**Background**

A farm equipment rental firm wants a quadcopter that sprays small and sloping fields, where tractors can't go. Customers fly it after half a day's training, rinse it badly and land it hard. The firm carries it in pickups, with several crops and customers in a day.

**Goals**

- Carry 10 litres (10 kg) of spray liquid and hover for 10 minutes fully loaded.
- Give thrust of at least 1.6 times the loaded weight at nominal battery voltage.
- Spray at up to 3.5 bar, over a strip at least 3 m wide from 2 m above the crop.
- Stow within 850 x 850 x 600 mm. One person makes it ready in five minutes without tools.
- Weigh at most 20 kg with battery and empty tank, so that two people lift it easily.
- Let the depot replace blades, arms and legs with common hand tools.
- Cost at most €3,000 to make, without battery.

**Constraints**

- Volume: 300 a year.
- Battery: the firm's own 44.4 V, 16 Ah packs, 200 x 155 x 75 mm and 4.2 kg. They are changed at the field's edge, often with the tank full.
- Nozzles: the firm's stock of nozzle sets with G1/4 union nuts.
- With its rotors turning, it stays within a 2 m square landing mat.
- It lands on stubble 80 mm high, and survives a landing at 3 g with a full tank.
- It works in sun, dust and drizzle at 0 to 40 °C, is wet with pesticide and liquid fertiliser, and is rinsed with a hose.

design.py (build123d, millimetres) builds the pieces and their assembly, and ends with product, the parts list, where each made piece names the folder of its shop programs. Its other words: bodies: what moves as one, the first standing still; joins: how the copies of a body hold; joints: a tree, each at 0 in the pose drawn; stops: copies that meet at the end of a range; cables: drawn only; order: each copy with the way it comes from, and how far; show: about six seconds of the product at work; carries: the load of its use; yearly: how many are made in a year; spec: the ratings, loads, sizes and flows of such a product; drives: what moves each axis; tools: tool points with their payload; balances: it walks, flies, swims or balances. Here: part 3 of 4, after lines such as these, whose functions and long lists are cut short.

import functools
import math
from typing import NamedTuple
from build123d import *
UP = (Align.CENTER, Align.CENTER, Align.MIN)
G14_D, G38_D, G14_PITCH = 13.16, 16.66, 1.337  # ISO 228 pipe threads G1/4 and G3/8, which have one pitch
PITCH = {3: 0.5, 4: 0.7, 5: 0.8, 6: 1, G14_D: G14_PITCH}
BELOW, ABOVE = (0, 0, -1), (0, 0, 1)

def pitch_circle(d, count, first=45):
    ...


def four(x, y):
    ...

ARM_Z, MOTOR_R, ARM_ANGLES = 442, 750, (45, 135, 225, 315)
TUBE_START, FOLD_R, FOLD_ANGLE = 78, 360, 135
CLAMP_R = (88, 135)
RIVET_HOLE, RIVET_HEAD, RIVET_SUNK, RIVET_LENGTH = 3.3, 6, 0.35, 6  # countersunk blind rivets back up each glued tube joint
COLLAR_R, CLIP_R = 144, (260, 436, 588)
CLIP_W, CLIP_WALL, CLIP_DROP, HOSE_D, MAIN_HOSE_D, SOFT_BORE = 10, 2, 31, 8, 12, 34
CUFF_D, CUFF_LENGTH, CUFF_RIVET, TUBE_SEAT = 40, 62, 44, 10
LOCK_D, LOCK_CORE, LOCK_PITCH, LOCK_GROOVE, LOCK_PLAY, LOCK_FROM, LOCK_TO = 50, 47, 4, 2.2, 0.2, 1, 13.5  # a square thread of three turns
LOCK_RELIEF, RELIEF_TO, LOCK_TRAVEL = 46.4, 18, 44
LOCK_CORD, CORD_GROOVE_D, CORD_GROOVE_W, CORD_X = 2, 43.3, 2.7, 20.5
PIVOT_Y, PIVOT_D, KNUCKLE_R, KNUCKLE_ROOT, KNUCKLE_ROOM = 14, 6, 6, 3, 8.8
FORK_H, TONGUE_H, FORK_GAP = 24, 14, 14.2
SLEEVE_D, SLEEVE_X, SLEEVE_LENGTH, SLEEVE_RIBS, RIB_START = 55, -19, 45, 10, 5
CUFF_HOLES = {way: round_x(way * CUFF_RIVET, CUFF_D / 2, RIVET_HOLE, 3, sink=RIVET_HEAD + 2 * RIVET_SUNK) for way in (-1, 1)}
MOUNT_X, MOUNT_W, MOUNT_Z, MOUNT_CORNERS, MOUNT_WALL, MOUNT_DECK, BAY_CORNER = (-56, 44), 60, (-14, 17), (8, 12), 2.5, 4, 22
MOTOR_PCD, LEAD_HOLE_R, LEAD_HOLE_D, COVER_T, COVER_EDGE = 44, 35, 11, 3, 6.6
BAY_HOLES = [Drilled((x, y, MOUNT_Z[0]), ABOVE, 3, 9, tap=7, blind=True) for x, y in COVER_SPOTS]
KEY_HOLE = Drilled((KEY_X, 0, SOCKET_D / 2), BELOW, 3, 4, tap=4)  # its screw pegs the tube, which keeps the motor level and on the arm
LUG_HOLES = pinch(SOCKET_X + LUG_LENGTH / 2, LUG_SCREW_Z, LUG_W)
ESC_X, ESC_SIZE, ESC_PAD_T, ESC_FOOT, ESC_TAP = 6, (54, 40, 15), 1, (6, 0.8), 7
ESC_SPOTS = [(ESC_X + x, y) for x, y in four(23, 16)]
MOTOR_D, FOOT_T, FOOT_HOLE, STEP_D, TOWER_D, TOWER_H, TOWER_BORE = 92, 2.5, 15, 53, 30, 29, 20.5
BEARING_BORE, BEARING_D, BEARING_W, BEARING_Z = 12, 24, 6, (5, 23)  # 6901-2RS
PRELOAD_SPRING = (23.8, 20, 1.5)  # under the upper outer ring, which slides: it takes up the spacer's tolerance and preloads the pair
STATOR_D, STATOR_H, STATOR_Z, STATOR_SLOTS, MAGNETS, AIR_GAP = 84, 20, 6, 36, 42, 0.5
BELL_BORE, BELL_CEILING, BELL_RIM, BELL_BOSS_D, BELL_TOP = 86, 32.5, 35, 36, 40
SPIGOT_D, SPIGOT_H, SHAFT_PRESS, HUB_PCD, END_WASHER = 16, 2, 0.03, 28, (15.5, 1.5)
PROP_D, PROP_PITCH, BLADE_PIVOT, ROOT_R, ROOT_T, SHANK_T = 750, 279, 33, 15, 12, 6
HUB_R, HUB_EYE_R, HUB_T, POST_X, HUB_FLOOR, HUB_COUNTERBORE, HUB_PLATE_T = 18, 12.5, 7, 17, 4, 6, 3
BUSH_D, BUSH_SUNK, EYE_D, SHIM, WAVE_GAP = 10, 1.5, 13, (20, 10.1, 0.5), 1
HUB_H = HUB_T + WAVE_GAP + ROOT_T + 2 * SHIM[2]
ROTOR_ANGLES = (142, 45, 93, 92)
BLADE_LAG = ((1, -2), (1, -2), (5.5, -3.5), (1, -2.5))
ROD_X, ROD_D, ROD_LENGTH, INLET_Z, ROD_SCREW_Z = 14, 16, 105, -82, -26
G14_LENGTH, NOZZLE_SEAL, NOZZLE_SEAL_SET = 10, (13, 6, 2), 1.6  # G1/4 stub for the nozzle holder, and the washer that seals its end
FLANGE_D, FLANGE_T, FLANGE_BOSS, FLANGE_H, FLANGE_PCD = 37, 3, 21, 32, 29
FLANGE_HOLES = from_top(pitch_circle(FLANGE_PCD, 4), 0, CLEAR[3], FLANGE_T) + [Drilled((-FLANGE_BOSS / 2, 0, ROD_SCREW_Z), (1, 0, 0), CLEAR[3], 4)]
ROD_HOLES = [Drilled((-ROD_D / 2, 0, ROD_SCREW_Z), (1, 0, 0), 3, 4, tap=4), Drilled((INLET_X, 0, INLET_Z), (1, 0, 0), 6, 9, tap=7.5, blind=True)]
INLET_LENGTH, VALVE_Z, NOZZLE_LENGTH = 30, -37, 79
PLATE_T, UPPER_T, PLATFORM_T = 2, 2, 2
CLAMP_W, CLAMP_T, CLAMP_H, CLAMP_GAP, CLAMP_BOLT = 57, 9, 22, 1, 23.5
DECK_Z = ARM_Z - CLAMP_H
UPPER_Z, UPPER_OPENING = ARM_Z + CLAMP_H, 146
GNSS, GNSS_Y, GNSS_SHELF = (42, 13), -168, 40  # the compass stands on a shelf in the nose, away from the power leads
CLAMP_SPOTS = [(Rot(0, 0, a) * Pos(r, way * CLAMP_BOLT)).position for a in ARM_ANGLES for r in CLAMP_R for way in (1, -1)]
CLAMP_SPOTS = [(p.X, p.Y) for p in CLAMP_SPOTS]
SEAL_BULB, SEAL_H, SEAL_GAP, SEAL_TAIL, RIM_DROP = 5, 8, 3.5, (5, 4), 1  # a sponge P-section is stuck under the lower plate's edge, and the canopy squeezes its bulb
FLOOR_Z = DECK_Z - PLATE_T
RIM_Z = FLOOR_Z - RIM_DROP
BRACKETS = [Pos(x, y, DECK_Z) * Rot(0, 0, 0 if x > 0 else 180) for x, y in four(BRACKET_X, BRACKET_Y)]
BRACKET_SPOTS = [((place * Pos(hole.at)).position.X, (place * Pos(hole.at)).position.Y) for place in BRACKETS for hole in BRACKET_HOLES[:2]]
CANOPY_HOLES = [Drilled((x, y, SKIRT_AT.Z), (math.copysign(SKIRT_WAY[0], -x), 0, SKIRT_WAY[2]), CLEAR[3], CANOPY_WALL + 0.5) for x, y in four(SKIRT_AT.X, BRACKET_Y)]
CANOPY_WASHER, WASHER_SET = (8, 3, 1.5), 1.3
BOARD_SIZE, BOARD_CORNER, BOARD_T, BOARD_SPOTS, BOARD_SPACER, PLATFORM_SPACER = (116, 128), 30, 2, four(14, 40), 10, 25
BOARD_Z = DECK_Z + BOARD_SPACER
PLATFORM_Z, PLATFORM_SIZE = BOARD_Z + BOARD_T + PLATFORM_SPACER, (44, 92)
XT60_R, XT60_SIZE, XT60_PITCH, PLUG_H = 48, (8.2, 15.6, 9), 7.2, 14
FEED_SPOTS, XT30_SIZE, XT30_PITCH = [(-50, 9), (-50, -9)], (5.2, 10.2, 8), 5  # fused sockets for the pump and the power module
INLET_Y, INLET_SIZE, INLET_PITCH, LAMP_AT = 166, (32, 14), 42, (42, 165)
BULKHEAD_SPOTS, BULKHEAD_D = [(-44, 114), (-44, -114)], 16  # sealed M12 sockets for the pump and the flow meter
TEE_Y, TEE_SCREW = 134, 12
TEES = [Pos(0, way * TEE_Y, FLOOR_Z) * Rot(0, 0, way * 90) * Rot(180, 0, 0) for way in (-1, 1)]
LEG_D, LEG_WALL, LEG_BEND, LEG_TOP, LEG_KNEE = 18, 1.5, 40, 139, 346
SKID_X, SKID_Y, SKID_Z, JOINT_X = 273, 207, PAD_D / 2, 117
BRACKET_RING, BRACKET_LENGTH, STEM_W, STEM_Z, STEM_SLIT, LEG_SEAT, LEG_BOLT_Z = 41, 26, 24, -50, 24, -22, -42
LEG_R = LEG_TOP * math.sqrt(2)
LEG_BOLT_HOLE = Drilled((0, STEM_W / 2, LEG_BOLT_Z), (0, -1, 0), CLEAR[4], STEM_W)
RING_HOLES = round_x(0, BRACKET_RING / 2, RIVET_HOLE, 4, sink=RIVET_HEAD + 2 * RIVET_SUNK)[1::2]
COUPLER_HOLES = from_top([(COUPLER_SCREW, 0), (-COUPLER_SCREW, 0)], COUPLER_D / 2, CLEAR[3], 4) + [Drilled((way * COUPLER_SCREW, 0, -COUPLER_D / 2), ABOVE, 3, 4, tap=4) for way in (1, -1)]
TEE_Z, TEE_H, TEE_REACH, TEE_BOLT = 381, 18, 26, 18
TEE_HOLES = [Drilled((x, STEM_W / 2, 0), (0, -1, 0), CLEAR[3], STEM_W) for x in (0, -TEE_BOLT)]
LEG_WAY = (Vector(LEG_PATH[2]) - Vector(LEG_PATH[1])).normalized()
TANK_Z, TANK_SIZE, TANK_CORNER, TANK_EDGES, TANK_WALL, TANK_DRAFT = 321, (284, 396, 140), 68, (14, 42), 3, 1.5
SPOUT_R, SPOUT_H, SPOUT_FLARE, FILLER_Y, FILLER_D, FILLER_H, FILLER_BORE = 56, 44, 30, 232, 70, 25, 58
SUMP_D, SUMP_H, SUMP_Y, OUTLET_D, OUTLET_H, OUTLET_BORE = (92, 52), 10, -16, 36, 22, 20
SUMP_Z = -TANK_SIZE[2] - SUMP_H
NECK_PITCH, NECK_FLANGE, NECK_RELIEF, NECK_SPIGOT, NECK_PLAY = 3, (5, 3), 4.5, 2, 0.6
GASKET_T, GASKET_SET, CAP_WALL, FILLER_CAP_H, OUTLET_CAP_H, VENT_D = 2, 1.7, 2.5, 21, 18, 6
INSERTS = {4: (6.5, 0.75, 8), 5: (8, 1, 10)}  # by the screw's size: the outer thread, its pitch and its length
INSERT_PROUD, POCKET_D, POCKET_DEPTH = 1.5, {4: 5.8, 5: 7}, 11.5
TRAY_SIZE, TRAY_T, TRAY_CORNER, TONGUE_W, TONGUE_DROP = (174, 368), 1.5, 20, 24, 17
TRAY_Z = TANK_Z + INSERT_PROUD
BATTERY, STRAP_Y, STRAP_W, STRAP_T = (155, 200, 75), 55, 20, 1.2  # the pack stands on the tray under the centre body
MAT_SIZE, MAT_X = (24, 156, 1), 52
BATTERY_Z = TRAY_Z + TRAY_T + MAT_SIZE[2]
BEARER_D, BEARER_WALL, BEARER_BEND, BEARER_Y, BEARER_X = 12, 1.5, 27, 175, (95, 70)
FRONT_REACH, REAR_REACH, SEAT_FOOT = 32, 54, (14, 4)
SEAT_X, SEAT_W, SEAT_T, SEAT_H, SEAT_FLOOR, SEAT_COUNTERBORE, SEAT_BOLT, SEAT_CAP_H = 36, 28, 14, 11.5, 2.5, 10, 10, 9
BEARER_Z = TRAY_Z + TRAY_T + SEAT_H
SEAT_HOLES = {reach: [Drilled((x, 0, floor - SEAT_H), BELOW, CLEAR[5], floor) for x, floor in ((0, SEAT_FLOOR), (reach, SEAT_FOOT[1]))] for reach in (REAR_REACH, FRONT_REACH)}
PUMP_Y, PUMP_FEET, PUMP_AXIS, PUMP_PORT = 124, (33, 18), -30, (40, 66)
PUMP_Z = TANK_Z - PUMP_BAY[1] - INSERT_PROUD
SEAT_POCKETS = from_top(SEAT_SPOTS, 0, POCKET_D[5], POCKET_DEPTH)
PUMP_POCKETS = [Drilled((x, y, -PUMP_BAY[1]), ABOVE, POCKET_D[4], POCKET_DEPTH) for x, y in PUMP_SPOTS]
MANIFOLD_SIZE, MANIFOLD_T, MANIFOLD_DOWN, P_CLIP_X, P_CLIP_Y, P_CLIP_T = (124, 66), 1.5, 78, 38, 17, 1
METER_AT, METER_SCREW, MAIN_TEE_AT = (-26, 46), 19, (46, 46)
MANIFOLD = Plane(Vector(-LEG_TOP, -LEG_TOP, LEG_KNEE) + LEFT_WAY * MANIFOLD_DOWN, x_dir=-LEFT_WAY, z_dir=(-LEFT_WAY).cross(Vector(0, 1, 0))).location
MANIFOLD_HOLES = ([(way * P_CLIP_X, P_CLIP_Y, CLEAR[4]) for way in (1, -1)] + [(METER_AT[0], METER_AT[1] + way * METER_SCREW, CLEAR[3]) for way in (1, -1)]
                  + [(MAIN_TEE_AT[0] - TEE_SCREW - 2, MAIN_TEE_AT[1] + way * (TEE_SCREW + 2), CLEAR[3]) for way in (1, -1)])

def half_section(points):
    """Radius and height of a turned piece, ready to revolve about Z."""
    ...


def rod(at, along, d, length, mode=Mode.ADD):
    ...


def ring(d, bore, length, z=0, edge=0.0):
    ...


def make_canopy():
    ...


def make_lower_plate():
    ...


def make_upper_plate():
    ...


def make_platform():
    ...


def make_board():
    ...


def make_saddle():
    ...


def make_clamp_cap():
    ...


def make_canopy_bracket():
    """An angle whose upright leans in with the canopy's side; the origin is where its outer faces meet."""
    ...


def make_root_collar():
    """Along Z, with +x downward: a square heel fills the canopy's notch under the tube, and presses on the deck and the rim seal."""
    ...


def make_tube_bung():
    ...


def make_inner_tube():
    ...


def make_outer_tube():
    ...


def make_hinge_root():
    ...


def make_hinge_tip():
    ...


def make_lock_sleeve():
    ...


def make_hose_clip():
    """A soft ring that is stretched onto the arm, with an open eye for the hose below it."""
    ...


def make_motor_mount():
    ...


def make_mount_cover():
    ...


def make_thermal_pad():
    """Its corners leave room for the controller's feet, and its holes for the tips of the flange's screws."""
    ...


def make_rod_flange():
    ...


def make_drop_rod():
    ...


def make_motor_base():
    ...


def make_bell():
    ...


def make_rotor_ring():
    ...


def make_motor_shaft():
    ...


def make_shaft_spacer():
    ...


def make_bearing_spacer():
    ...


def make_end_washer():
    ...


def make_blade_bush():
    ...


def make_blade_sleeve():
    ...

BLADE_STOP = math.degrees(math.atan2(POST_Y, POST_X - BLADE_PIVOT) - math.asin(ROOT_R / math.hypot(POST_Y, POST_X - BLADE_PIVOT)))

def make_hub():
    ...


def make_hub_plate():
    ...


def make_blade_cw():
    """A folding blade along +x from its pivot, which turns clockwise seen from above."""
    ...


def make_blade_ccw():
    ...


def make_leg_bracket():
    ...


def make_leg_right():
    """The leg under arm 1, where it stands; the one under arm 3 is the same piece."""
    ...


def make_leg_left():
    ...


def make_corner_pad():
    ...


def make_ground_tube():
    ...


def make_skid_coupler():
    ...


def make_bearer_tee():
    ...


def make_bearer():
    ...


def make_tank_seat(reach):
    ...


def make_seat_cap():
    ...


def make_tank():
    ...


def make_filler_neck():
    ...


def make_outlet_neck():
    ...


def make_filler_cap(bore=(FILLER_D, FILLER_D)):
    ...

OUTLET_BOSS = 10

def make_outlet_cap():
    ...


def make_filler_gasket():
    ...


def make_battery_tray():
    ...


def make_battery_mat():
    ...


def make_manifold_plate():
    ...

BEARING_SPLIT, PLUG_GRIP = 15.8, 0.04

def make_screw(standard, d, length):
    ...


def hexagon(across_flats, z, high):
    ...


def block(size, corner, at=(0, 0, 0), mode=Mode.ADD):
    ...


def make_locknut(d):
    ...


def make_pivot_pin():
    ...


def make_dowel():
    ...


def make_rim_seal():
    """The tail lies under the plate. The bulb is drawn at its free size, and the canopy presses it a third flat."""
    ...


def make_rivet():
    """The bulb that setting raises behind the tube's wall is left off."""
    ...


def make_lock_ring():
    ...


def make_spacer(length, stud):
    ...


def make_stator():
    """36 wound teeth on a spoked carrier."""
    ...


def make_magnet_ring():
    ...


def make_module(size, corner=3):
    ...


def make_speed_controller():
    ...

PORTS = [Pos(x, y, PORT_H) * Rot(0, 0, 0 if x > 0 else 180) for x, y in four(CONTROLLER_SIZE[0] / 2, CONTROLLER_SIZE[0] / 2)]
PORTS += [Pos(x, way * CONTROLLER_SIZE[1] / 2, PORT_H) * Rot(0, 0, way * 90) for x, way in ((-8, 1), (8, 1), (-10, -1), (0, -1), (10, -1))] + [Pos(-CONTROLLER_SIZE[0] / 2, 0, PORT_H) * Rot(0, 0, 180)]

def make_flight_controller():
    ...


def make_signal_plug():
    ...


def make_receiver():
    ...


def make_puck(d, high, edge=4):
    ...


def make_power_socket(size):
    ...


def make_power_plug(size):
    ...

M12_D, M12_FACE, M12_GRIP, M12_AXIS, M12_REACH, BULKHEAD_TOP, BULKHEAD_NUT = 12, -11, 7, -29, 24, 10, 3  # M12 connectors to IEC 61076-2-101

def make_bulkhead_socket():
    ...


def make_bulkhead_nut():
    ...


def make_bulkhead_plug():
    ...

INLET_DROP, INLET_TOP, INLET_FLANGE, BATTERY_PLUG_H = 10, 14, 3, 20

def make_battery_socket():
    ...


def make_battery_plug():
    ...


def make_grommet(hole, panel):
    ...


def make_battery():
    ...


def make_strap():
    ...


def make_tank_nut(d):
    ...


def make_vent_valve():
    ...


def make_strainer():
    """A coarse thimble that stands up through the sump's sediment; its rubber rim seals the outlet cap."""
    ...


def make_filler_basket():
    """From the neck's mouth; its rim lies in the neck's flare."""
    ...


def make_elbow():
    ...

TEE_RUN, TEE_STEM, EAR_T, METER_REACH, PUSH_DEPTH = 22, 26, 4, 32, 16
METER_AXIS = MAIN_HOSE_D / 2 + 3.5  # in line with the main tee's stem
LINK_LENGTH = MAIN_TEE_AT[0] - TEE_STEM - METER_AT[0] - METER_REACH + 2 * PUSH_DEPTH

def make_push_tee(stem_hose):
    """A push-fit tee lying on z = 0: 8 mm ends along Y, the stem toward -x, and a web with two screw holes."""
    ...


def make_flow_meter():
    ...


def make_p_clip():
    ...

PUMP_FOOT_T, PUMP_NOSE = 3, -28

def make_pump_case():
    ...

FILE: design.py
FILTER_NUT, FILTER_X, FILTER_REACH = 10, -24, 32


def make_suction_filter():
    """From the end of the pump's inlet: swivel nut, head and bowl. Its valve shuts off the tank as the bowl is unscrewed; valve and screen aren't drawn."""
    with BuildPart() as body:
        rod((FILTER_NUT, 0, 0), (-1, 0, 0), 23, FILTER_NUT + 4)
        rod((0, 0, 0), (-1, 0, 0), 16, -FILTER_X)
        rod((FILTER_X, 0, 12), BELOW, 36, 30)
        add(Pos(FILTER_X, 0, -18) * Rot(180, 0, 0) * make_puck(32, 36, 6))
        rod((FILTER_X, 0, 0), (0, -1, 0), 18, FILTER_REACH)
        rod((0, 0, 0), (1, 0, 0), G38_D, FILTER_NUT, Mode.SUBTRACT)
        rod((0, 0, 0), (-1, 0, 0), 9, -FILTER_X, Mode.SUBTRACT)
        rod((FILTER_X, 0, 0), (0, -1, 0), 9, FILTER_REACH, Mode.SUBTRACT)
        rod((FILTER_X, 0, 8), BELOW, 27, 57, Mode.SUBTRACT)
    return body.part


ADAPTER_REACH = 20


def make_pump_adapter():
    """Along Z from the end of the pump's G3/8 outlet, onto which it screws; it takes the 12 mm pressure hose."""
    with BuildPart() as adapter:
        hexagon(22, -FILTER_NUT, FILTER_NUT + 4)
        Cylinder(9.5, ADAPTER_REACH, align=UP)
        rod((0, 0, 0), BELOW, G38_D, FILTER_NUT, Mode.SUBTRACT)
        rod((0, 0, 0), ABOVE, 9, ADAPTER_REACH, Mode.SUBTRACT)
        rod((0, 0, ADAPTER_REACH), BELOW, MAIN_HOSE_D, PUSH_DEPTH, Mode.SUBTRACT)
    return adapter.part


def make_pump_rotor():
    """The motor's bell, its shaft and the eccentric that works the diaphragms, along Z."""
    with BuildPart() as rotor:
        rod((0, 0, 4), ABOVE, 40, 32.9)
        rod((0, 0, 0.5), ABOVE, 7.96, 63.5)
        rod((1.5, 0, 57.1), ABOVE, 19, 10)
    return rotor.part


def make_inlet_fitting():
    with BuildPart() as fitting:
        rod((0, 0, 0), BELOW, 6, 6)
        hexagon(10, 0, 5)
        revolve(half_section([(0, 5), (4.5, 5), (4.5, 14), (5.8, 15), (5.8, INLET_LENGTH - 5), (4.6, INLET_LENGTH - 5), (4.6, INLET_LENGTH - 2), (5.8, INLET_LENGTH - 2), (5.8, INLET_LENGTH), (0, INLET_LENGTH)]))
        rod((0, 0, -6), ABOVE, 3.5, INLET_LENGTH + 6, Mode.SUBTRACT)
    return fitting.part


VALVE_FACE, HOLDER_END, NUT_TOP, NUT_END = 32, -66, -1, -16.5
KNOB_THREAD, KNOB_DEPTH, BAYONET_LUGS, BAYONET_Z = (21, 1.5), 10, (21, 4, 3), 6
SEAL_SEAT = -G14_LENGTH - NOZZLE_SEAL_SET
HOLDER_COLLAR = [(7.8, SEAL_SEAT), (7.8, SEAL_SEAT - 2.5), (5.8, SEAL_SEAT - 2.5)]


def make_nozzle_nut():
    """A winged union nut: it draws the holder's collar onto the seal, with the holder turned as it is wanted."""
    with BuildPart() as nut:
        revolve(half_section([(0, NUT_TOP), (11, NUT_TOP), (11, -4), (10, -4), (10, -9), (12, -9), (12, -14), (10, NUT_END), (0, NUT_END)]))
        with Locations((0, 0, -11.5)):
            with PolarLocations(12, 4):
                Box(6, 4, 4)
        rod((0, 0, 0), BELOW, G14_D, G14_LENGTH, Mode.SUBTRACT)
        revolve(half_section([(0, -G14_LENGTH), (8, -G14_LENGTH), (8, HOLDER_COLLAR[1][1]), (6, HOLDER_COLLAR[1][1]), (6, NUT_END), (0, NUT_END)]), mode=Mode.SUBTRACT)
    return nut.part


def make_nozzle_holder():
    """Liquid runs down to the ring chamber behind the side knob, and back through its middle seat to the tip."""
    with BuildPart() as holder:
        revolve(half_section([(0, SEAL_SEAT), *HOLDER_COLLAR, (5.8, NUT_END - 1), (9, NUT_END - 1), (9, -47), (8, -52), (8, HOLDER_END), (0, HOLDER_END)]))
        rod((0, 0, VALVE_Z), (-1, 0, 0), KNOB_THREAD[0], VALVE_FACE)
        with Locations((0, 0, HOLDER_END + BAYONET_Z)):
            Box(*BAYONET_LUGS)
        rod((0, 0, 0), BELOW, 6, -VALVE_Z - 4, Mode.SUBTRACT)
        rod((0, 0, VALVE_Z + 6), (-1, 0, 0), 3.5, VALVE_FACE, Mode.SUBTRACT)
        rod((-VALVE_FACE, 0, VALVE_Z), (1, 0, 0), 17, 1.5, Mode.SUBTRACT)
        rod((0, 0, VALVE_Z), (-1, 0, 0), 4, VALVE_FACE, Mode.SUBTRACT)
        rod((0, 0, VALVE_Z + 2), BELOW, 6, NOZZLE_LENGTH, Mode.SUBTRACT)
    return holder.part


def make_valve_knob():
    with BuildPart() as knob:
        revolve(half_section([(0, 0), (KNOB_THREAD[0] / 2, 0), (KNOB_THREAD[0] / 2, -KNOB_DEPTH), (13.5, -KNOB_DEPTH), (13.5, 6), (11, 10), (0, 10)]))
        with Locations((0, 0, -2)):
            with PolarLocations(13.2, 12):
                Cylinder(1, 14)
    return knob.part


def make_nozzle_cap():
    with BuildPart() as cap:
        revolve(half_section([(8, 11), (12, 11), (13, 9), (13, 2), (10.5, -3), (8, -9), (4.5, -9), (4.5, -2), (8, -2)]))
        for way in (1, -1):
            block((3, 6, 14), 1, (0, way * 12, -7))
        with Locations((0, 0, BAYONET_Z)):
            Box(2 * BAYONET_LUGS[0], *BAYONET_LUGS[1:], mode=Mode.SUBTRACT)
    return cap.part


def make_nozzle_tip():
    """Its fan lies along Y. Its flange is round, so that it is turned to its place before the cap is closed."""
    length = NOZZLE_LENGTH + HOLDER_END
    with BuildPart() as tip:
        revolve(half_section([(2.5, 0), (8, 0), (8, -2), (4.5, -2), (4.5, 1 - length), (3.5, -length), (0.6, -length), (0.6, 3 - length), (2.5, 5 - length)]))
        with Locations((0, 0, -length)):
            Box(1, 10, 3, mode=Mode.SUBTRACT)
    return tip.part


# ---- Where things stand

def on(place, holes, lift=0.0):
    """Places for screws whose heads bear at the mouths of these holes."""
    return [place * Plane(Vector(hole.at) - Vector(hole.along) * lift, z_dir=-Vector(hole.along)).location for hole in holes]


def behind(places, grip):
    """Places for the nuts of these screws."""
    return [place * Pos(0, 0, -grip) * Rot(180, 0, 0) for place in places]


ALONG_X, OVER = Rot(0, 90, 0), Rot(180, 0, 0)
ARMS = [Rot(0, 0, angle) * Pos(0, 0, ARM_Z) for angle in ARM_ANGLES]
FOLDS = [arm * Pos(FOLD_R, 0) for arm in ARMS]
MOUNTS = [arm * Pos(MOTOR_R, 0) for arm in ARMS]
MOTORS = [mount * Pos(0, 0, MOUNT_Z[1]) for mount in MOUNTS]
ROTORS = [motor * Rot(0, 0, turn - angle) for motor, turn, angle in zip(MOTORS, ROTOR_ANGLES, ARM_ANGLES)]
HUBS = [rotor * Pos(0, 0, BELL_TOP) for rotor in ROTORS]
PIVOTS = [hub * Rot(0, 0, turn) * Pos(BLADE_PIVOT, 0, HUB_T) * Rot(0, 0, lag) for hub, lags in zip(HUBS, BLADE_LAG) for turn, lag in zip((0, 180), lags)]
BLADES = [pivot * Pos(0, 0, WAVE_GAP + SHIM[2] + ROOT_T / 2) for pivot in PIVOTS]
COVERS = [mount * Pos(0, 0, MOUNT_Z[0]) for mount in MOUNTS]
RODS = [cover * Pos(ROD_X, 0, -COVER_T) for cover in COVERS]
NOZZLES = [drop * Pos(0, 0, -ROD_LENGTH) for drop in RODS]
TIPS = [nozzle * Pos(0, 0, HOLDER_END) * Rot(0, 0, 90 - angle) for nozzle, angle in zip(NOZZLES, ARM_ANGLES)]  # every fan lies across the line of flight
LEGS = [(Rot(0, 0, 0), 1), (Rot(0, 0, 0), -1), (Rot(0, 0, 180), 1), (Rot(0, 0, 180), -1)]  # the place and hand of the leg under each arm
FRAMES = [Rot(0, 0, 0), Rot(0, 0, 180)]  # rear and front
PADS = [turn * Plane((hand * SKID_X, SKID_Y, SKID_Z), x_dir=(-hand, 0, 0), z_dir=Vector(-hand, 0, 0).cross(-Vector(hand * LEG_WAY.X, LEG_WAY.Y, LEG_WAY.Z))).location for turn, hand in LEGS]
COUPLERS = [turn * Pos(hand * JOINT_X, SKID_Y, SKID_Z) for turn, hand in LEGS]
BEARER_TEES = [turn * Pos(hand * LEG_TOP, LEG_TOP, TEE_Z) * Rot(0, 90 - 90 * hand, 0) for turn, hand in LEGS]
SEATS = [turn * Pos(hand * SEAT_X, BEARER_Y, BEARER_Z) * Rot(0, 0, 90 - 90 * hand) for turn, hand in LEGS]
LEG_BRACKETS = [arm * Pos(LEG_R, 0) for arm in ARMS]
LEG_BOLTS = [bolt for bracket in LEG_BRACKETS for bolt in on(bracket, [LEG_BOLT_HOLE])]
TEE_BOLTS = [bolt for tee in BEARER_TEES for bolt in on(tee, TEE_HOLES)]
TANK, PUMP = Pos(0, 0, TANK_Z), Pos(0, PUMP_Y, PUMP_Z)
FILTER = PUMP * Pos(-PUMP_PORT[0], PUMP_PORT[1], PUMP_AXIS)
ADAPTER = PUMP * Pos(*PUMP_PORT, PUMP_AXIS) * ALONG_X
FILLER = TANK * Pos(0, FILLER_Y, FILLER_H)
OUTLET = TANK * Pos(0, SUMP_Y, SUMP_Z - OUTLET_H) * OVER
ELBOW = OUTLET * Pos(0, 0, GASKET_SET + OUTLET_BOSS) * Rot(0, 0, 180)
PANEL = MANIFOLD * Pos(0, 0, LEG_D / 2 + P_CLIP_T)
METER, MAIN_TEE = PANEL * Pos(*METER_AT, MANIFOLD_T), PANEL * Pos(*MAIN_TEE_AT, MANIFOLD_T)
P_CLIP_SCREWS = [PANEL * Pos(x, y, MANIFOLD_T) for x, y, d in MANIFOLD_HOLES[:2]]
FITTING_SCREWS = [PANEL * Pos(x, y, MANIFOLD_T + EAR_T) for x, y, d in MANIFOLD_HOLES[2:]]

TEE_SCREWS = [tee * Pos(-TEE_SCREW, way * TEE_SCREW, EAR_T) for tee in TEES for way in (1, -1)]
SOCKET_SCREWS = [Pos(way * INLET_PITCH / 2, INLET_Y, DECK_Z + INLET_FLANGE) for way in (1, -1)]
BOARD_TOP = BOARD_Z + BOARD_T
SOCKETS = [Rot(0, 0, angle) * Pos(XT60_R, 0, BOARD_TOP) for angle in ARM_ANGLES]
FEEDS = [Pos(*spot, BOARD_TOP) for spot in FEED_SPOTS]
BULKHEADS = [Pos(*spot, FLOOR_Z) for spot in BULKHEAD_SPOTS]
CONTROLLER_Z = PLATFORM_Z + PLATFORM_T
SIGNALS = [Pos(0, 0, CONTROLLER_Z) * port for port in PORTS]
POWER_MODULE, POWER_MODULE_AT, RECEIVER, RECEIVER_AT, LAMP = (28, 40, 12), (-94, 0), (26, 46, 13), (39, -152), (24, 9)

if __name__ == "__main__":
    cap, button = (functools.partial(make_screw, standard) for standard in ("ISO4762", "ISO7380"))

    def copies(piece, places):
        return [place * piece for place in places]

    def each(places, *offsets):
        return [place * offset for place in places for offset in offsets]

    def screws(places, holes, lift=0.0):
        return [screw for place in places for screw in on(place, holes, lift)]

    def at(spots, z, turn=Rot(0, 0, 0)):
        return [Pos(x, y, z) * turn for x, y in spots]

    bearings = each(MOTORS, *[Pos(0, 0, z) for z in BEARING_Z])
    assembly = Compound(children=[
        Pos(0, 0, FLOOR_Z) * make_lower_plate(),  # Lower plate-1
        Pos(0, 0, FLOOR_Z - SEAL_TAIL[1]) * make_rim_seal(),  # Rim seal-1
        Pos(0, 0, UPPER_Z) * make_upper_plate(),  # Upper plate-1
        *copies(make_saddle(), each(ARMS, Pos(sum(CLAMP_R) / 2, 0))),  # Saddle
        *copies(make_dowel(), each(ARMS, Pos(CLAMP_R[0], 0, -CLAMP_H))),  # Arm dowel
        *copies(make_clamp_cap(), each(ARMS, Pos(sum(CLAMP_R) / 2, 0) * OVER)),  # Clamp cap
        *copies(button(4, 12), at(CLAMP_SPOTS, FLOOR_Z, OVER)),  # Saddle screw
        *copies(button(4, 35), at(CLAMP_SPOTS, UPPER_Z + UPPER_T)),  # Clamp screw
        Pos(0, 0, RIM_Z) * make_canopy(),  # Canopy-1
        *copies(make_canopy_bracket(), BRACKETS),  # Canopy bracket
        *copies(button(3, 6), at(BRACKET_SPOTS, FLOOR_Z, OVER)),  # Bracket screw
        *copies(ring(*CANOPY_WASHER), on(Pos(0, 0, RIM_Z), CANOPY_HOLES, WASHER_SET - CANOPY_WASHER[2])),  # Canopy washer
        *copies(button(3, 6), on(Pos(0, 0, RIM_Z), CANOPY_HOLES, WASHER_SET)),  # Canopy screw
        Pos(0, 0, BOARD_Z) * make_board(),  # Distribution board-1
        *copies(make_spacer(BOARD_SPACER, 0), at(BOARD_SPOTS, DECK_Z)),  # Board spacer
        *copies(button(3, 6), at(BOARD_SPOTS, FLOOR_Z, OVER)),  # Spacer screw
        *copies(make_spacer(PLATFORM_SPACER, 6), at(BOARD_SPOTS, BOARD_TOP)),  # Platform spacer
        Pos(0, 0, PLATFORM_Z) * make_platform(),  # Platform-1
        *copies(button(3, 8), at(BOARD_SPOTS, CONTROLLER_Z)),  # Platform screw
        *copies(make_power_socket(XT60_SIZE), SOCKETS),  # Power socket
        *copies(make_power_plug(XT60_SIZE), each(SOCKETS, Pos(0, 0, XT60_SIZE[2]))),  # Power plug
        *copies(make_power_socket(XT30_SIZE), FEEDS),  # Feed socket
        *copies(make_power_plug(XT30_SIZE), each(FEEDS, Pos(0, 0, XT30_SIZE[2]))),  # Feed plug
        Pos(0, 0, CONTROLLER_Z) * make_flight_controller(),  # Flight controller-1
        *copies(make_signal_plug(), SIGNALS),  # Signal plug
        Pos(*POWER_MODULE_AT, DECK_Z) * make_module(POWER_MODULE),  # Power module-1
        Pos(*RECEIVER_AT, DECK_Z) * make_receiver(),  # Radio receiver-1
        Pos(0, GNSS_Y, UPPER_Z + UPPER_T) * make_puck(*GNSS),  # Satellite receiver-1
        Pos(*LAMP_AT, FLOOR_Z) * OVER * make_puck(*LAMP),  # Status lamp-1
        *copies(make_bulkhead_socket(), BULKHEADS),  # Bulkhead socket
        *copies(make_bulkhead_nut(), each(BULKHEADS, Pos(0, 0, PLATE_T))),  # Bulkhead nut
        *copies(make_bulkhead_plug(), BULKHEADS),  # Bulkhead plug
        Pos(0, INLET_Y, DECK_Z) * make_battery_socket(),  # Battery socket-1
        Pos(0, INLET_Y, DECK_Z - INLET_DROP) * make_battery_plug(),  # Battery plug-1
        *copies(button(3, 12), SOCKET_SCREWS),  # Socket screw
        *copies(make_locknut(3), behind(SOCKET_SCREWS, INLET_FLANGE + PLATE_T)),  # Socket nut
        *copies(make_root_collar(), each(ARMS, Pos(COLLAR_R, 0) * ALONG_X)),  # Root collar
        *copies(make_inner_tube(), each(ARMS, Pos(TUBE_START, 0))),  # Inner tube
        *copies(make_tube_bung(), each(ARMS, Pos(TUBE_START, 0) * ALONG_X)),  # Tube bung
        *copies(make_hinge_root(), FOLDS),  # Hinge root
        *copies(make_hinge_tip(), FOLDS),  # Hinge tip
        *copies(make_pivot_pin(), each(FOLDS, Pos(0, PIVOT_Y, -FORK_H / 2))),  # Hinge pin
        *copies(make_rivet(), screws(FOLDS, CUFF_HOLES[-1], -RIVET_SUNK)),  # Root rivet
        *copies(make_rivet(), screws(FOLDS, CUFF_HOLES[1], -RIVET_SUNK)),  # Tip rivet
        *copies(make_lock_ring(), each(FOLDS, Pos(CORD_X, 0) * ALONG_X)),  # Lock ring
        *copies(make_lock_sleeve(), each(FOLDS, Pos(SLEEVE_X, 0) * ALONG_X)),  # Lock sleeve
        *copies(make_outer_tube(), each(FOLDS, Pos(TUBE_SEAT, 0))),  # Outer tube
        *copies(make_hose_clip(), each(ARMS, *[Pos(r, 0) for r in CLIP_R])),  # Hose clip
        *copies(make_motor_mount(), MOUNTS),  # Motor mount
        *copies(button(3, 5), screws(MOUNTS, [KEY_HOLE])),  # Key screw
        *copies(cap(4, 20), screws(MOUNTS, LUG_HOLES[:1])),  # Pinch screw
        *copies(button(4, 10), each(MOTORS, *at(pitch_circle(MOTOR_PCD, 4), -MOUNT_DECK, OVER))),  # Motor screw
        *copies(make_grommet(LEAD_HOLE_D, MOUNT_DECK), each(MOTORS, Pos(-LEAD_HOLE_R, 0, -MOUNT_DECK))),  # Deck grommet
        *copies(make_mount_cover(), COVERS),  # Mount cover
        *copies(button(3, 8), screws(MOUNTS, BAY_HOLES, COVER_T)),  # Cover screw
        *copies(make_thermal_pad(), COVERS),  # Thermal pad
        *copies(make_speed_controller(), COVERS),  # Speed controller
        *copies(button(3, 8), each(COVERS, *at(ESC_SPOTS, -COVER_T, OVER))),  # Controller screw
        *copies(make_motor_base(), MOTORS),  # Motor base
        *copies(make_stator(), MOTORS),  # Stator
        *copies(ring(BEARING_D, BEARING_SPLIT, BEARING_W), bearings),  # Bearing outer ring
        *copies(ring(BEARING_SPLIT, BEARING_BORE, BEARING_W), bearings),  # Bearing inner ring
        *copies(ring(*PRELOAD_SPRING), each(MOTORS, Pos(0, 0, BEARING_Z[1] - PRELOAD_SPRING[2]))),  # Preload spring
        *copies(make_bell(), ROTORS),  # Bell
        *copies(make_rotor_ring(), ROTORS),  # Rotor ring
        *copies(make_magnet_ring(), ROTORS),  # Magnet ring
        *copies(make_motor_shaft(), ROTORS),  # Motor shaft
        *copies(make_shaft_spacer(), each(ROTORS, Pos(0, 0, TOWER_H))),  # Shaft spacer
        *copies(make_bearing_spacer(), each(ROTORS, Pos(0, 0, BEARING_Z[0] + BEARING_W))),  # Bearing spacer
        *copies(make_end_washer(), each(ROTORS, Pos(0, 0, BEARING_Z[0]) * OVER)),  # End washer
        *copies(button(5, 10), each(ROTORS, Pos(0, 0, BEARING_Z[0] - END_WASHER[1]) * OVER)),  # End screw
        *copies(make_hub(), HUBS),  # Hub
        *copies(cap(3, 10), each(HUBS, *at(pitch_circle(HUB_PCD, 4), HUB_FLOOR))),  # Hub screw
        *copies(make_hub_plate(), each(HUBS, Pos(0, 0, HUB_H))),  # Hub plate
        *copies(make_blade_bush(), each(PIVOTS, Pos(0, 0, -BUSH_SUNK))),  # Blade bush
        *copies(ring(16, 10.5, WAVE_GAP), PIVOTS),  # Wave washer
        *copies(ring(*SHIM), each(PIVOTS, Pos(0, 0, WAVE_GAP), Pos(0, 0, WAVE_GAP + SHIM[2] + ROOT_T))),  # Blade washer
        *copies(make_blade_sleeve(), BLADES),  # Blade sleeve
        *copies(button(5, 25), each(PIVOTS, Pos(0, 0, HUB_H - HUB_T + HUB_PLATE_T))),  # Pivot screw
        *copies(make_blade_ccw(), BLADES[0:2] + BLADES[4:6]),  # Blade CCW
        *copies(make_blade_cw(), BLADES[2:4] + BLADES[6:8]),  # Blade CW
        *copies(make_rod_flange(), RODS),  # Rod flange
        *copies(button(3, 6), each(RODS, *at(pitch_circle(FLANGE_PCD, 4), -FLANGE_T, OVER))),  # Flange screw
        *copies(make_drop_rod(), RODS),  # Drop rod
        *copies(cap(3, 6), screws(RODS, FLANGE_HOLES[-1:])),  # Rod screw
        *copies(make_inlet_fitting(), screws(RODS, ROD_HOLES[1:])),  # Inlet fitting
        *copies(ring(*NOZZLE_SEAL), each(NOZZLES, Pos(0, 0, SEAL_SEAT))),  # Nozzle seal
        *copies(make_nozzle_nut(), NOZZLES),  # Nozzle nut
        *copies(make_nozzle_holder(), NOZZLES),  # Nozzle holder
        *copies(make_valve_knob(), each(NOZZLES, Pos(-VALVE_FACE, 0, VALVE_Z) * Rot(0, -90, 0))),  # Valve knob
        *copies(make_nozzle_tip(), TIPS),  # Nozzle tip
        *copies(make_nozzle_cap(), each(NOZZLES, Pos(0, 0, HOLDER_END))),  # Nozzle cap
        *copies(make_leg_bracket(), LEG_BRACKETS),  # Leg bracket
        *copies(make_rivet(), screws(LEG_BRACKETS, RING_HOLES, -RIVET_SUNK)),  # Ring rivet
        *copies(cap(4, 30), LEG_BOLTS),  # Leg bolt
        *copies(make_locknut(4), behind(LEG_BOLTS, STEM_W)),  # Leg nut
        *copies(make_leg_right(), FRAMES),  # Leg right
        *copies(make_leg_left(), FRAMES),  # Leg left
        *copies(make_corner_pad(), PADS),  # Corner pad
        *copies(make_ground_tube(), each(FRAMES, Pos(0, SKID_Y, SKID_Z))),  # Ground tube
        *copies(make_skid_coupler(), COUPLERS),  # Skid coupler
        *copies(button(3, 25), screws(COUPLERS, COUPLER_HOLES[:2])),  # Coupler screw
        *copies(make_bearer_tee(), BEARER_TEES),  # Bearer tee
        *copies(button(3, 30), TEE_BOLTS),  # Tee bolt
        *copies(make_locknut(3), behind(TEE_BOLTS, STEM_W)),  # Tee nut
        *copies(make_bearer(), FRAMES),  # Bearer
        *copies(make_tank_seat(REAR_REACH), SEATS[:2]),  # Rear seat
        *copies(make_tank_seat(FRONT_REACH), SEATS[2:]),  # Tank seat
        *copies(button(5, 12), screws(SEATS[:2], SEAT_HOLES[REAR_REACH]) + screws(SEATS[2:], SEAT_HOLES[FRONT_REACH])),  # Seat screw
        *copies(make_seat_cap(), each(SEATS, OVER)),  # Seat cap
        *copies(button(3, 16), each(SEATS, *at([(0, SEAT_BOLT), (0, -SEAT_BOLT)], SEAT_CAP_H))),  # Bearer screw
        TANK * make_tank(),  # Tank-1
        *copies(make_tank_nut(5), on(TANK, SEAT_POCKETS)),  # Seat insert
        *copies(make_tank_nut(4), on(TANK, PUMP_POCKETS)),  # Pump insert
        FILLER * Pos(0, 0, -FILLER_H) * make_filler_neck(),  # Filler neck-1
        OUTLET * Pos(0, 0, -OUTLET_H) * make_outlet_neck(),  # Outlet neck-1
        FILLER * make_filler_basket(),  # Filler basket-1
        FILLER * Pos(0, 0, GASKET_SET) * make_filler_cap(),  # Filler cap-1
        FILLER * Pos(0, 0, GASKET_SET - GASKET_T) * make_filler_gasket(),  # Filler gasket-1
        FILLER * Pos(0, 0, GASKET_SET) * make_vent_valve(),  # Vent valve-1
        OUTLET * Pos(0, 0, GASKET_SET) * make_outlet_cap(),  # Outlet cap-1
        OUTLET * Pos(0, 0, GASKET_SET - GASKET_T) * make_strainer(),  # Strainer-1
        ELBOW * make_elbow(),  # Outlet elbow-1
        PUMP * make_pump_case(),  # Pump case-1
        PUMP * Pos(0, PUMP_NOSE, PUMP_AXIS) * Rot(-90, 0, 0) * make_pump_rotor(),  # Pump rotor-1
        FILTER * make_suction_filter(),  # Suction filter-1
        ADAPTER * make_pump_adapter(),  # Pump adapter-1
        *copies(cap(4, 12), each([PUMP], *at(four(*PUMP_FEET), -PUMP_FOOT_T, OVER))),  # Pump screw
        Pos(0, 0, TRAY_Z) * make_battery_tray(),  # Battery tray-1
        *copies(make_battery_mat(), at([(MAT_X, 0), (-MAT_X, 0)], TRAY_Z + TRAY_T)),  # Battery mat
        Pos(0, 0, BATTERY_Z) * make_battery(),  # Battery-1
        *copies(make_strap(), at([(0, STRAP_Y), (0, -STRAP_Y)], TRAY_Z)),  # Battery strap
        PANEL * make_manifold_plate(),  # Manifold plate-1
        *copies(make_p_clip(), each([MANIFOLD], Pos(P_CLIP_X, 0), Pos(-P_CLIP_X, 0))),  # Leg clip
        *copies(button(4, 10), P_CLIP_SCREWS),  # Clip screw
        *copies(make_locknut(4), behind(P_CLIP_SCREWS, MANIFOLD_T + 2 * P_CLIP_T)),  # Clip nut
        METER * make_flow_meter(),  # Flow meter-1
        METER * Pos(METER_REACH - PUSH_DEPTH, 0, METER_AXIS) * ALONG_X * ring(MAIN_HOSE_D, 9, LINK_LENGTH),  # Meter link-1
        MAIN_TEE * make_push_tee(MAIN_HOSE_D),  # Main tee-1
        *copies(make_push_tee(HOSE_D), TEES),  # Branch tee
        *copies(button(3, 12), FITTING_SCREWS + TEE_SCREWS),  # Fitting screw
        *copies(make_locknut(3), behind(FITTING_SCREWS, EAR_T + MANIFOLD_T) + behind(TEE_SCREWS, EAR_T + PLATE_T)),  # Fitting nut
    ])


def made(name, material, finish, **more):
    return {name: {"folder": name.lower().replace(" ", "_"), "material": material, "finish": finish, **more}}


def standard(size, finish, *names):
    return {name: {"bought": size, "finish": finish} for name in names}


def unit(name, sold_as, material, finish, grams, *threads, **more):
    return {name: {"bought": sold_as, "material": material, "finish": finish, "grams": grams, **({"threads": list(threads)} if threads else {}), **more}}


def thread(male, d, pitch, start, end):
    """A thread on the Z axis, or between two points."""
    start, end = ((0, 0, z) if isinstance(z, (int, float)) else z for z in (start, end))
    return {"male": male, "d": d, "pitch": pitch, "from": list(start), "to": list(end)}


ALU, HARD_ALU = "aluminium 6061-T6", "aluminium 7075-T6"
BLACK, TUBE_BLACK, RED, BRIGHT = "#1c1d20 anodised", "#2e3034 anodised", "#c8234a anodised", "stainless steel"
NOZZLE = "spray nozzle with G1/4 union nut, anti-drip valve, bayonet cap and 110-015 fan tip"
PUMP_UNIT = "brushless motor 48 V 60 W with driver and diaphragm pump head, 5 l/min, 3.5 bar"
MOTOR_KIT = "frameless outrunner motor 8420, 36 slots, 42 magnets, 110 rpm/V, 44 V 2600 W"
PIECES = {
    **made("Lower plate", ALU, BLACK),
    **made("Upper plate", ALU, BLACK),
    **made("Platform", "phenolic laminate", "black plastic"),
    **made("Saddle", ALU, BLACK),
    **made("Clamp cap", ALU, BLACK),
    **made("Canopy", "ASA", "#f2303c plastic"),
    **made("Canopy bracket", "aluminium 5052-H32", "aluminium"),
    **made("Distribution board", "FR4", "black plastic"),
    **made("Root collar", "rubber EPDM", "black rubber"),
    **made("Inner tube", HARD_ALU, TUBE_BLACK),
    **made("Outer tube", HARD_ALU, TUBE_BLACK),
    **made("Tube bung", "foam", "black rubber"),
    **made("Hinge root", ALU, TUBE_BLACK),  # 6061, which doesn't crack under the pin's lasting stress as 7075-T6 would
    **made("Hinge tip", ALU, TUBE_BLACK),
    **made("Lock sleeve", "PA6-GF30", "#26282c plastic"),
    **made("Hose clip", "TPU", "#26282c plastic"),
    **made("Motor mount", ALU, BLACK),
    **made("Mount cover", "aluminium 5052-H32", BLACK),
    **made("Thermal pad", "silicone", "grey rubber"),  # a heat-conducting grade
    **made("Motor base", ALU, RED),
    **made("Bell", ALU, RED),
    **made("Rotor ring", "mild steel S235", "black paint"),
    **made("Motor shaft", "stainless steel 420", BRIGHT),
    **made("Shaft spacer", "stainless steel 303", BRIGHT),
    **made("Bearing spacer", "stainless steel 303", BRIGHT),
    **made("End washer", "stainless steel 304", BRIGHT),
    **made("Hub", ALU, BLACK),
    **made("Hub plate", ALU, TUBE_BLACK),
    **made("Blade bush", "stainless steel 420", BRIGHT),
    **made("Blade sleeve", "phosphor bronze", "bronze"),
    **made("Blade CCW", "PA6-GF30", "#565b62 plastic"),
    **made("Blade CW", "PA6-GF30", "#565b62 plastic"),
    **made("Rod flange", ALU, BLACK),
    **made("Drop rod", ALU, BLACK),
    **made("Leg bracket", ALU, BLACK),
    **made("Leg right", ALU, BLACK),
    **made("Leg left", ALU, BLACK),
    **made("Corner pad", "foam", "#d02f50 plastic"),  # cut from straight foam tube; it takes its bend as it is pushed onto the leg
    **made("Ground tube", ALU, BLACK),
    **made("Skid coupler", ALU, BLACK),
    **made("Bearer tee", ALU, BLACK),
    **made("Bearer", ALU, BLACK),
    **made("Rear seat", ALU, BLACK),
    **made("Tank seat", ALU, BLACK),
    **made("Seat cap", ALU, BLACK),
    **made("Tank", "HDPE", "#e2e2dd plastic"),
    **made("Filler neck", "HDPE", "#e2e2dd plastic", threads=[thread(True, FILLER_D, NECK_PITCH, FILLER_H, NECK_FLANGE[1] + NECK_RELIEF)]),
    **made("Outlet neck", "HDPE", "#e2e2dd plastic", threads=[thread(True, OUTLET_D, NECK_PITCH, OUTLET_H, NECK_FLANGE[1] + NECK_RELIEF)]),
    **made("Filler cap", "PP", "black plastic", threads=[thread(False, FILLER_D, NECK_PITCH, CAP_WALL - FILLER_CAP_H, -NECK_RELIEF)]),
    **made("Outlet cap", "PP", "#e2e2dd plastic", threads=[thread(False, OUTLET_D, NECK_PITCH, CAP_WALL - OUTLET_CAP_H, -NECK_RELIEF)]),
    **made("Filler gasket", "rubber EPDM", "black rubber"),
    **made("Battery tray", "aluminium 5052-H32", "#1c1d20 paint"),
    **made("Battery mat", "rubber CR", "black rubber"),
    **made("Manifold plate", "aluminium 5052-H32", BLACK),
    **standard("ISO7380 M3x5", BRIGHT, "Key screw"),
    **standard("ISO7380 M3x6", BRIGHT, "Bracket screw", "Canopy screw", "Flange screw", "Spacer screw"),
    **standard("ISO7380 M3x8", BRIGHT, "Platform screw", "Cover screw", "Controller screw"),
    **standard("ISO7380 M3x12", BRIGHT, "Socket screw", "Fitting screw"),
    **standard("ISO7380 M3x16", BRIGHT, "Bearer screw"),
    **standard("ISO7380 M3x25", BRIGHT, "Coupler screw"),
    **standard("ISO7380 M3x30", BRIGHT, "Tee bolt"),
    **standard("ISO7380 M4x10", BRIGHT, "Motor screw", "Clip screw"),
    **standard("ISO7380 M4x12", BRIGHT, "Saddle screw"),
    **standard("ISO7380 M4x35", BRIGHT, "Clamp screw"),
    **standard("ISO7380 M5x10", BRIGHT, "End screw"),
    **standard("ISO7380 M5x12", BRIGHT, "Seat screw"),
    **standard("ISO7380 M5x25", BRIGHT, "Pivot screw"),
    **standard("ISO4762 M3x6", BRIGHT, "Rod screw"),
    **standard("ISO4762 M3x10", BRIGHT, "Hub screw"),
    **standard("ISO4762 M4x12", BRIGHT, "Pump screw"),
    **standard("ISO4762 M4x20", BRIGHT, "Pinch screw"),
    **standard("ISO4762 M4x30", BRIGHT, "Leg bolt"),
    **standard("ISO10511 M3", BRIGHT, "Socket nut", "Fitting nut", "Tee nut"),
    **standard("ISO10511 M4", BRIGHT, "Leg nut", "Clip nut"),
    **standard("ISO2338 4x8", BRIGHT, "Arm dowel"),
    **standard("ORING 40x2", "black rubber", "Lock ring"),
    **standard("BEARING 6901", "steel", "Bearing outer ring", "Bearing inner ring"),  # sealed on both sides; balls and seals aren't drawn
    # The wave springs are drawn as plain rings of their fitted height
    **unit("Wave washer", "wave spring washer 10.5 x 16 x 0.25, three waves, free height 1.4, 45 N at 1.0", "stainless spring steel 301", BRIGHT, 0.2),
    **unit("Preload spring", "bearing preload wave spring 20 x 23.8 x 0.3, free height 2.6, 40 N at 1.5", "stainless spring steel 301", BRIGHT, 0.3),
    **unit("Blade washer", "shim washer DIN 988, 10 x 20 x 0.5", "stainless steel 304", BRIGHT, 0.9),
    **unit("Hinge pin", "coiled spring pin ISO 8750, 6 x 24, stainless, free diameter 6.3", "stainless steel 420", BRIGHT, 3),
    **unit("Rim seal", "self-adhesive P-section seal 10 x 8, EPDM sponge, 1.1 m", "foam", "black rubber", 16),
    **{name: piece for rivet in ("Root rivet", "Tip rivet", "Ring rivet") for name, piece in unit(rivet, "countersunk blind rivet 3.2 x 8, grip 3 to 5", "aluminium", "aluminium", 0.2).items()},
    **unit("Board spacer", "hexagon spacer M3 x 10, female-female", "aluminium", "aluminium", 0.5, thread(False, 3, 0.5, 0, BOARD_SPACER)),
    **unit("Platform spacer", "hexagon spacer M3 x 25, male-female", "aluminium", "aluminium", 1.7, thread(True, 3, 0.5, 0, -6), thread(False, 3, 0.5, PLATFORM_SPACER, PLATFORM_SPACER - 10)),
    **unit("Power socket", "XT60 board socket, keyed, 60 A", "PA6", "yellow plastic", 3.5),
    **unit("Power plug", "XT60 angled plug, keyed, 60 A", "PA6", "yellow plastic", 4.5),
    **unit("Feed socket", "XT30 board socket, keyed, 15 A", "PA6", "yellow plastic", 1),
    **unit("Feed plug", "XT30 angled plug, keyed, 15 A", "PA6", "yellow plastic", 1.2),
    **unit("Signal plug", "signal plug, 1.25 mm pitch, keyed and latching", "PA6", "white plastic", 0.2),
    **unit("Bulkhead socket", "M12 panel socket, 5 poles, keyed, 60 V 4 A, IP67, with captive O-ring", "PA6-GF30", "black plastic", 6, thread(True, BULKHEAD_D, 1.5, 0, BULKHEAD_TOP), thread(False, M12_D, 1, M12_FACE, M12_FACE + M12_GRIP + 1)),
    **unit("Bulkhead nut", "lock nut M16 x 1.5", "PA6-GF30", "black plastic", 0.5, thread(False, BULKHEAD_D, 1.5, 0, BULKHEAD_NUT)),
    **unit("Bulkhead plug", "M12 angled plug with coupling ring, 5 poles, keyed, 60 V 4 A, IP67", "PA6-GF30", "black plastic", 11, thread(True, M12_D, 1, M12_FACE, M12_FACE + M12_GRIP)),
    **unit("Battery socket", "QS8 panel socket with sealed flange, keyed, 110 A, 300 A at peak", "PA6", "yellow plastic", 18),
    **unit("Battery plug", "QS8 anti-spark plug, keyed, 110 A, 300 A at peak", "PA6", "black plastic", 20),
    **unit("Flight controller", "crop-spraying flight controller 5 V 3 W with gyroscopes, accelerometers and barometer", "aluminium", "dark grey paint", 60),
    **unit("Power module", "power module 12S to 5 V 3 A with voltage sensing", "aluminium", "dark grey paint", 36),
    **unit("Radio receiver", "2.4 GHz radio receiver 5 V 0.5 W with two aerials", "ABS", "black plastic", 15),
    **unit("Satellite receiver", "GNSS receiver with compass 5 V 0.5 W", "ABS", "black plastic", 30),
    **unit("Status lamp", "status LED module 5 V 1 W", "PC", "clear", 10),
    **unit("Deck grommet", "rubber grommet 11 x 7 for 4 mm panels", "rubber EPDM", "black rubber", 0.6),
    **unit("Nozzle seal", "rubber washer 6 x 13 x 2 for G1/4", "rubber EPDM", "black rubber", 0.3),
    **unit("Canopy washer", "rubber washer 3 x 8 x 1.5", "rubber EPDM", "black rubber", 0.1),
    **unit("Speed controller", "potted field-oriented speed controller 12S 80 A", "aluminium", "dark grey paint", 70, *[thread(False, 3, 0.5, (x, y, 0), (x, y, ESC_TAP)) for x, y in ESC_SPOTS]),
    **unit("Stator", MOTOR_KIT, "electrical steel M270-35A", "copper", 350),
    **unit("Magnet ring", MOTOR_KIT, "neodymium", "nickel", 68),
    **unit("Inlet fitting", "push-fit straight fitting 8 mm x M6 with captive seal", "brass", "#4a4c50 plastic", 7, thread(True, 6, 1, 0, -6)),
    **unit("Nozzle nut", NOZZLE, "acetal (POM)", "black plastic", 6, thread(False, G14_D, G14_PITCH, NUT_TOP, -G14_LENGTH)),
    **unit("Nozzle holder", NOZZLE, "acetal (POM)", "black plastic", 19, thread(True, *KNOB_THREAD, (-VALVE_FACE, 0, VALVE_Z), (KNOB_DEPTH - VALVE_FACE, 0, VALVE_Z))),
    **unit("Valve knob", NOZZLE, "acetal (POM)", "#2c2c30 plastic", 10, thread(False, *KNOB_THREAD, -KNOB_DEPTH, 0)),
    **unit("Nozzle tip", NOZZLE, "acetal (POM)", "#15845c plastic", 1),
    **unit("Nozzle cap", NOZZLE, "acetal (POM)", "#15845c plastic", 6),
    **{name: piece for insert, d in (("Seat insert", 5), ("Pump insert", 4)) for outer, pitch, length in [INSERTS[d]] for name, piece in unit(
        insert, f"flanged self-tapping insert M{d} for plastics, {outer:g} x {length}", "stainless steel 316", BRIGHT, d - 1.5, thread(False, d, PITCH[d], INSERT_PROUD, -length), thread(True, outer, -pitch, 0, -length)).items()},
    **unit("Vent valve", "duckbill vent valve 12 mm, lets air in at 2 mbar", "silicone", "black rubber", 0.3),
    **unit("Strainer", "thimble strainer 17 x 48, 12 mesh, with 36 mm EPDM rim", "rubber EPDM", "black rubber", 4),
    **unit("Filler basket", "filler basket 57 x 55, 30 mesh", "PP", "white plastic", 9),
    **unit("Suction filter", "suction filter 50 mesh, 25 cm2, with self-closing valve, G3/8 swivel nut and 12 mm push-fit", "PP", "black plastic", 40, thread(False, G38_D, G14_PITCH, (0, 0, 0), (FILTER_NUT, 0, 0))),
    **unit("Outlet elbow", "push-fit elbow 12 mm x G1/4 with captive seal", "acetal (POM)", "black plastic", 16, thread(True, G14_D, G14_PITCH, 0, -8)),
    **unit("Pump case", PUMP_UNIT, "PA6-GF30", "black plastic", 250, *[thread(True, G38_D, G14_PITCH, *[(side * (PUMP_PORT[0] - x), PUMP_PORT[1], PUMP_AXIS) for x in (0, FILTER_NUT + 2)]) for side in (-1, 1)]),
    **unit("Pump rotor", PUMP_UNIT, "steel", "steel", 88),
    **unit("Pump adapter", "push-fit straight fitting 12 mm x G3/8 female with captive seal", "acetal (POM)", "black plastic", 10, thread(False, G38_D, G14_PITCH, 0, -FILTER_NUT)),
    **unit("Flow meter", "turbine flow meter 5 V, 0.3 to 6 l/min, 12 mm push-fit", "acetal (POM)", "#34364c plastic", 35),
    **unit("Meter link", "polyurethane tube 12 x 9, cut to length", "TPU", "#ece4dc plastic", 3),
    **unit("Main tee", "push-fit tee 8-12-8 mm", "acetal (POM)", "#34364c plastic", 16),
    **unit("Branch tee", "push-fit tee 8 mm", "acetal (POM)", "#34364c plastic", 11),
    **unit("Leg clip", "P-clip 18 mm", "PA6", "black plastic", 1.5, flexible=True),
    **unit("Battery", "lithium polymer battery 12S 44.4 V 16 Ah 20C in a hard case, with protection board, 250 A fuse and thermistor", "lithium polymer", "black plastic", 4200),
    **unit("Battery strap", "hook-and-loop cinch strap 20 x 650 with buckle", "fabric", "black fabric", 14),
}

def of(name, k, per=1):
    """The copies of a piece that belong to arm, leg or pivot k (from 0)."""
    return [f"{name}-{k * per + i + 1}" for i in range(per)]


def one(name, k):
    return f"{name}-{k + 1}"


def point(place, *at):
    return [round(v, 3) for v in (place * Pos(*at)).position]


def way(place, *along):
    return [round(v, 5) for v in ((place * Pos(*along)).position - place.position).normalized()]


def way_by(along, travel):
    return [round(v * travel, 3) for v in along]


def blade_copy(i):
    return one("Blade CW" if i // 2 % 2 else "Blade CCW", i // 4 * 2 + i % 2)


def leg_copy(k):
    return one("Leg left" if k % 2 else "Leg right", k // 2)


def put(copies, along=None, travel=40, **more):
    return {"put": [copies] if isinstance(copies, str) else copies, **({"from": list(along), "travel": travel} if along else {}), **more}


def drive_in(copies, places, travel=20):
    """One step for each screw or nut, along its own axis."""
    return [put(copy, way(place, *ABOVE), travel) for copy, place in zip(copies, places)]


def group(name, *steps):
    return {"group": name, "steps": list(steps)}


SEAT_COPIES = of("Rear seat", 0, 2) + of("Tank seat", 0, 2)
NOZZLE_PARTS = ("Nozzle nut", "Nozzle holder", "Valve knob", "Nozzle tip", "Nozzle cap")
BODIES, JOINS, JOINTS, STOPS, DRIVES = {"frame": []}, [], [], [], []
STOWED, UNLOCKED = {}, 360 * LOCK_TRAVEL / LOCK_PITCH
for k, arm in enumerate(ARMS):
    n = k + 1
    BODIES[f"outer arm {n}"] = [copy for name, per in (
        ("Hinge tip", 1), ("Tip rivet", 4), ("Outer tube", 1), ("Motor mount", 1), ("Key screw", 1), ("Pinch screw", 1), ("Motor screw", 4), ("Deck grommet", 1), ("Mount cover", 1), ("Cover screw", 4), ("Thermal pad", 1), ("Speed controller", 1),
        ("Controller screw", 4), ("Motor base", 1), ("Stator", 1), ("Bearing outer ring", 2), ("Preload spring", 1), ("Rod flange", 1), ("Flange screw", 4), ("Drop rod", 1), ("Rod screw", 1), ("Inlet fitting", 1), ("Nozzle seal", 1), *((part, 1) for part in NOZZLE_PARTS))
        for copy in of(name, k, per)] + of("Hose clip", k, 3)[1:]
    BODIES[f"sleeve {n}"] = [one("Lock sleeve", k), one("Lock ring", k)]
    BODIES[f"rotor {n}"] = [copy for name, per in (
        ("Bell", 1), ("Rotor ring", 1), ("Magnet ring", 1), ("Motor shaft", 1), ("Shaft spacer", 1), ("Bearing spacer", 1), ("End washer", 1), ("End screw", 1), ("Bearing inner ring", 2),
        ("Hub", 1), ("Hub screw", 4), ("Hub plate", 1), ("Blade bush", 2), ("Wave washer", 2), ("Blade washer", 4), ("Pivot screw", 2)) for copy in of(name, k, per)]
    JOINS += [[one(a, k), one(b, k), how] for a, b, how in (
        ("Hinge root", "Inner tube", "glue"), ("Hinge tip", "Outer tube", "glue"), ("Hinge pin", "Hinge root", "press"), ("Leg bracket", "Inner tube", "glue"), ("Motor mount", "Outer tube", "clamp"),
        ("Deck grommet", "Motor mount", "snap"), ("Stator", "Motor base", "glue"), ("Motor shaft", "Bell", "press"), ("Rotor ring", "Bell", "glue"), ("Magnet ring", "Rotor ring", "glue"),
        ("Arm dowel", "Saddle", "press"), ("Tube bung", "Inner tube", "press"))]
    JOINS += [[one("Power plug", k), one("Power socket", k), "press"]]  # plugged by hand and held by its sprung contacts
    JOINS += [[one("Root collar", k), one("Inner tube", k), "press"], *[[clip, one("Outer tube" if i else "Inner tube", k), "press"] for i, clip in enumerate(of("Hose clip", k, 3))]]  # stretched on by hand
    # Thread lock that a key can undo. Every screw in tapped metal has it, and those of the motor and propeller are listed
    JOINS += [[screw, one(tapped, k), "glue"] for name, per, tapped in (("End screw", 1, "Motor shaft"), ("Pivot screw", 2, "Hub"), ("Hub screw", 4, "Bell"), ("Motor screw", 4, "Motor base")) for screw in of(name, k, per)]
    JOINS += [[one("Bearing outer ring", 2 * k), one("Motor base", k), "press"]]  # with retaining compound, since the seat loosens when warm
    JOINS += [[one(half, k), one("Inner tube", k), "clamp"] for half in ("Saddle", "Clamp cap")] + [[half, one("Bearer", k // 2), "clamp"] for half in (SEAT_COPIES[k], one("Seat cap", k))]
    JOINS += [[rivet, one(held, k), "crimp"] for name, per, *pair in (("Root rivet", 4, "Hinge root", "Inner tube"), ("Tip rivet", 4, "Hinge tip", "Outer tube"), ("Ring rivet", 2, "Leg bracket", "Inner tube"))
              for rivet in of(name, k, per) for held in pair]  # blind rivets
    JOINS += [[one("Power socket", k), "Distribution board-1", "solder"], [one("Corner pad", k), leg_copy(k), "glue"]]
    STOWED[n] = {f"rotor {n}": (ARM_ANGLES[k] + 90 - ROTOR_ANGLES[k]) % 360, f"blade {n}a": 86 - BLADE_LAG[k][0], f"blade {n}b": -86 - BLADE_LAG[k][1], f"lock {n}": UNLOCKED}
    JOINTS += [
        # The sleeve locks the arm open; folded, it lies on its stop, and the spring pin's 2 N m of drag keeps it there
        {"name": f"fold {n}", "type": "hinge", "on": "frame", "moves": f"outer arm {n}", "at": point(FOLDS[k], 0, PIVOT_Y, 0), "axis": ABOVE, "range": [0, FOLD_ANGLE], "after": STOWED[n], "holds_by": [one("Hinge pin", k), one("Hinge tip", k)]},
        # The sleeve leaves the root's thread after three turns, then slides, and stays captive on the outer tube
        {"name": f"lock {n}", "type": "screw", "on": f"outer arm {n}", "moves": f"sleeve {n}", "at": point(FOLDS[k], 0, 0, 0), "axis": way(arm, 1, 0, 0), "pitch": LOCK_PITCH, "range": [0, UNLOCKED], "comes_out": True},
        {"name": f"rotor {n}", "type": "hinge", "on": f"outer arm {n}", "moves": f"rotor {n}", "at": point(MOTORS[k], 0, 0, STATOR_Z + STATOR_H / 2), "axis": ABOVE}]
    STOPS += [{"joint": f"fold {n}", "at": end, "between": [one("Hinge tip", k), one("Hinge root", k)]} for end in (0, FOLD_ANGLE)]
    # Loaded hover: 65 N of thrust at 3,000 rpm, 2.2 N m. Full throttle: 140 N at 4,400 rpm, 4.8 N m and 56 A on a fresh pack; 123 N at 4,130 rpm on 44.4 V
    DRIVES.append({"joint": f"rotor {n}", "by": [one("Stator", k), one("Magnet ring", k)], "rated": 2.5, "peak": 5, "speed": 4400 * 6})
    for side, letter in enumerate("ab"):
        i, name = 2 * k + side, f"blade {n}{letter}"
        ends = [round(end - BLADE_LAG[k][side], 1) for end in (-BLADE_STOP, BLADE_STOP)]
        BODIES[name] = [blade_copy(i), one("Blade sleeve", i)]
        JOINS.append([*BODIES[name], "overmould"])
        JOINTS.append({"name": name, "type": "hinge", "on": f"rotor {n}", "moves": name, "at": point(BLADES[i], 0, 0, 0), "axis": ABOVE, "range": ends, "holds_by": [of("Blade washer", i, 2)[1], blade_copy(i)]})
        STOPS += [{"joint": name, "at": end, "between": [blade_copy(i), one("Hub", k)]} for end in ends]
BODIES |= {"pump rotor": ["Pump rotor-1"], "filler cap": ["Filler cap-1", "Filler gasket-1", "Vent valve-1"]}
JOINTS += [{"name": "pump", "type": "hinge", "on": "frame", "moves": "pump rotor", "at": point(PUMP, 0, 0, PUMP_AXIS), "axis": [0, 1, 0]},
           {"name": "filler", "type": "screw", "on": "frame", "moves": "filler cap", "at": point(FILLER, 0, 0, 0), "axis": ABOVE, "pitch": NECK_PITCH, "range": [0, 360 * (FILLER_CAP_H - CAP_WALL) / NECK_PITCH], "comes_out": True}]
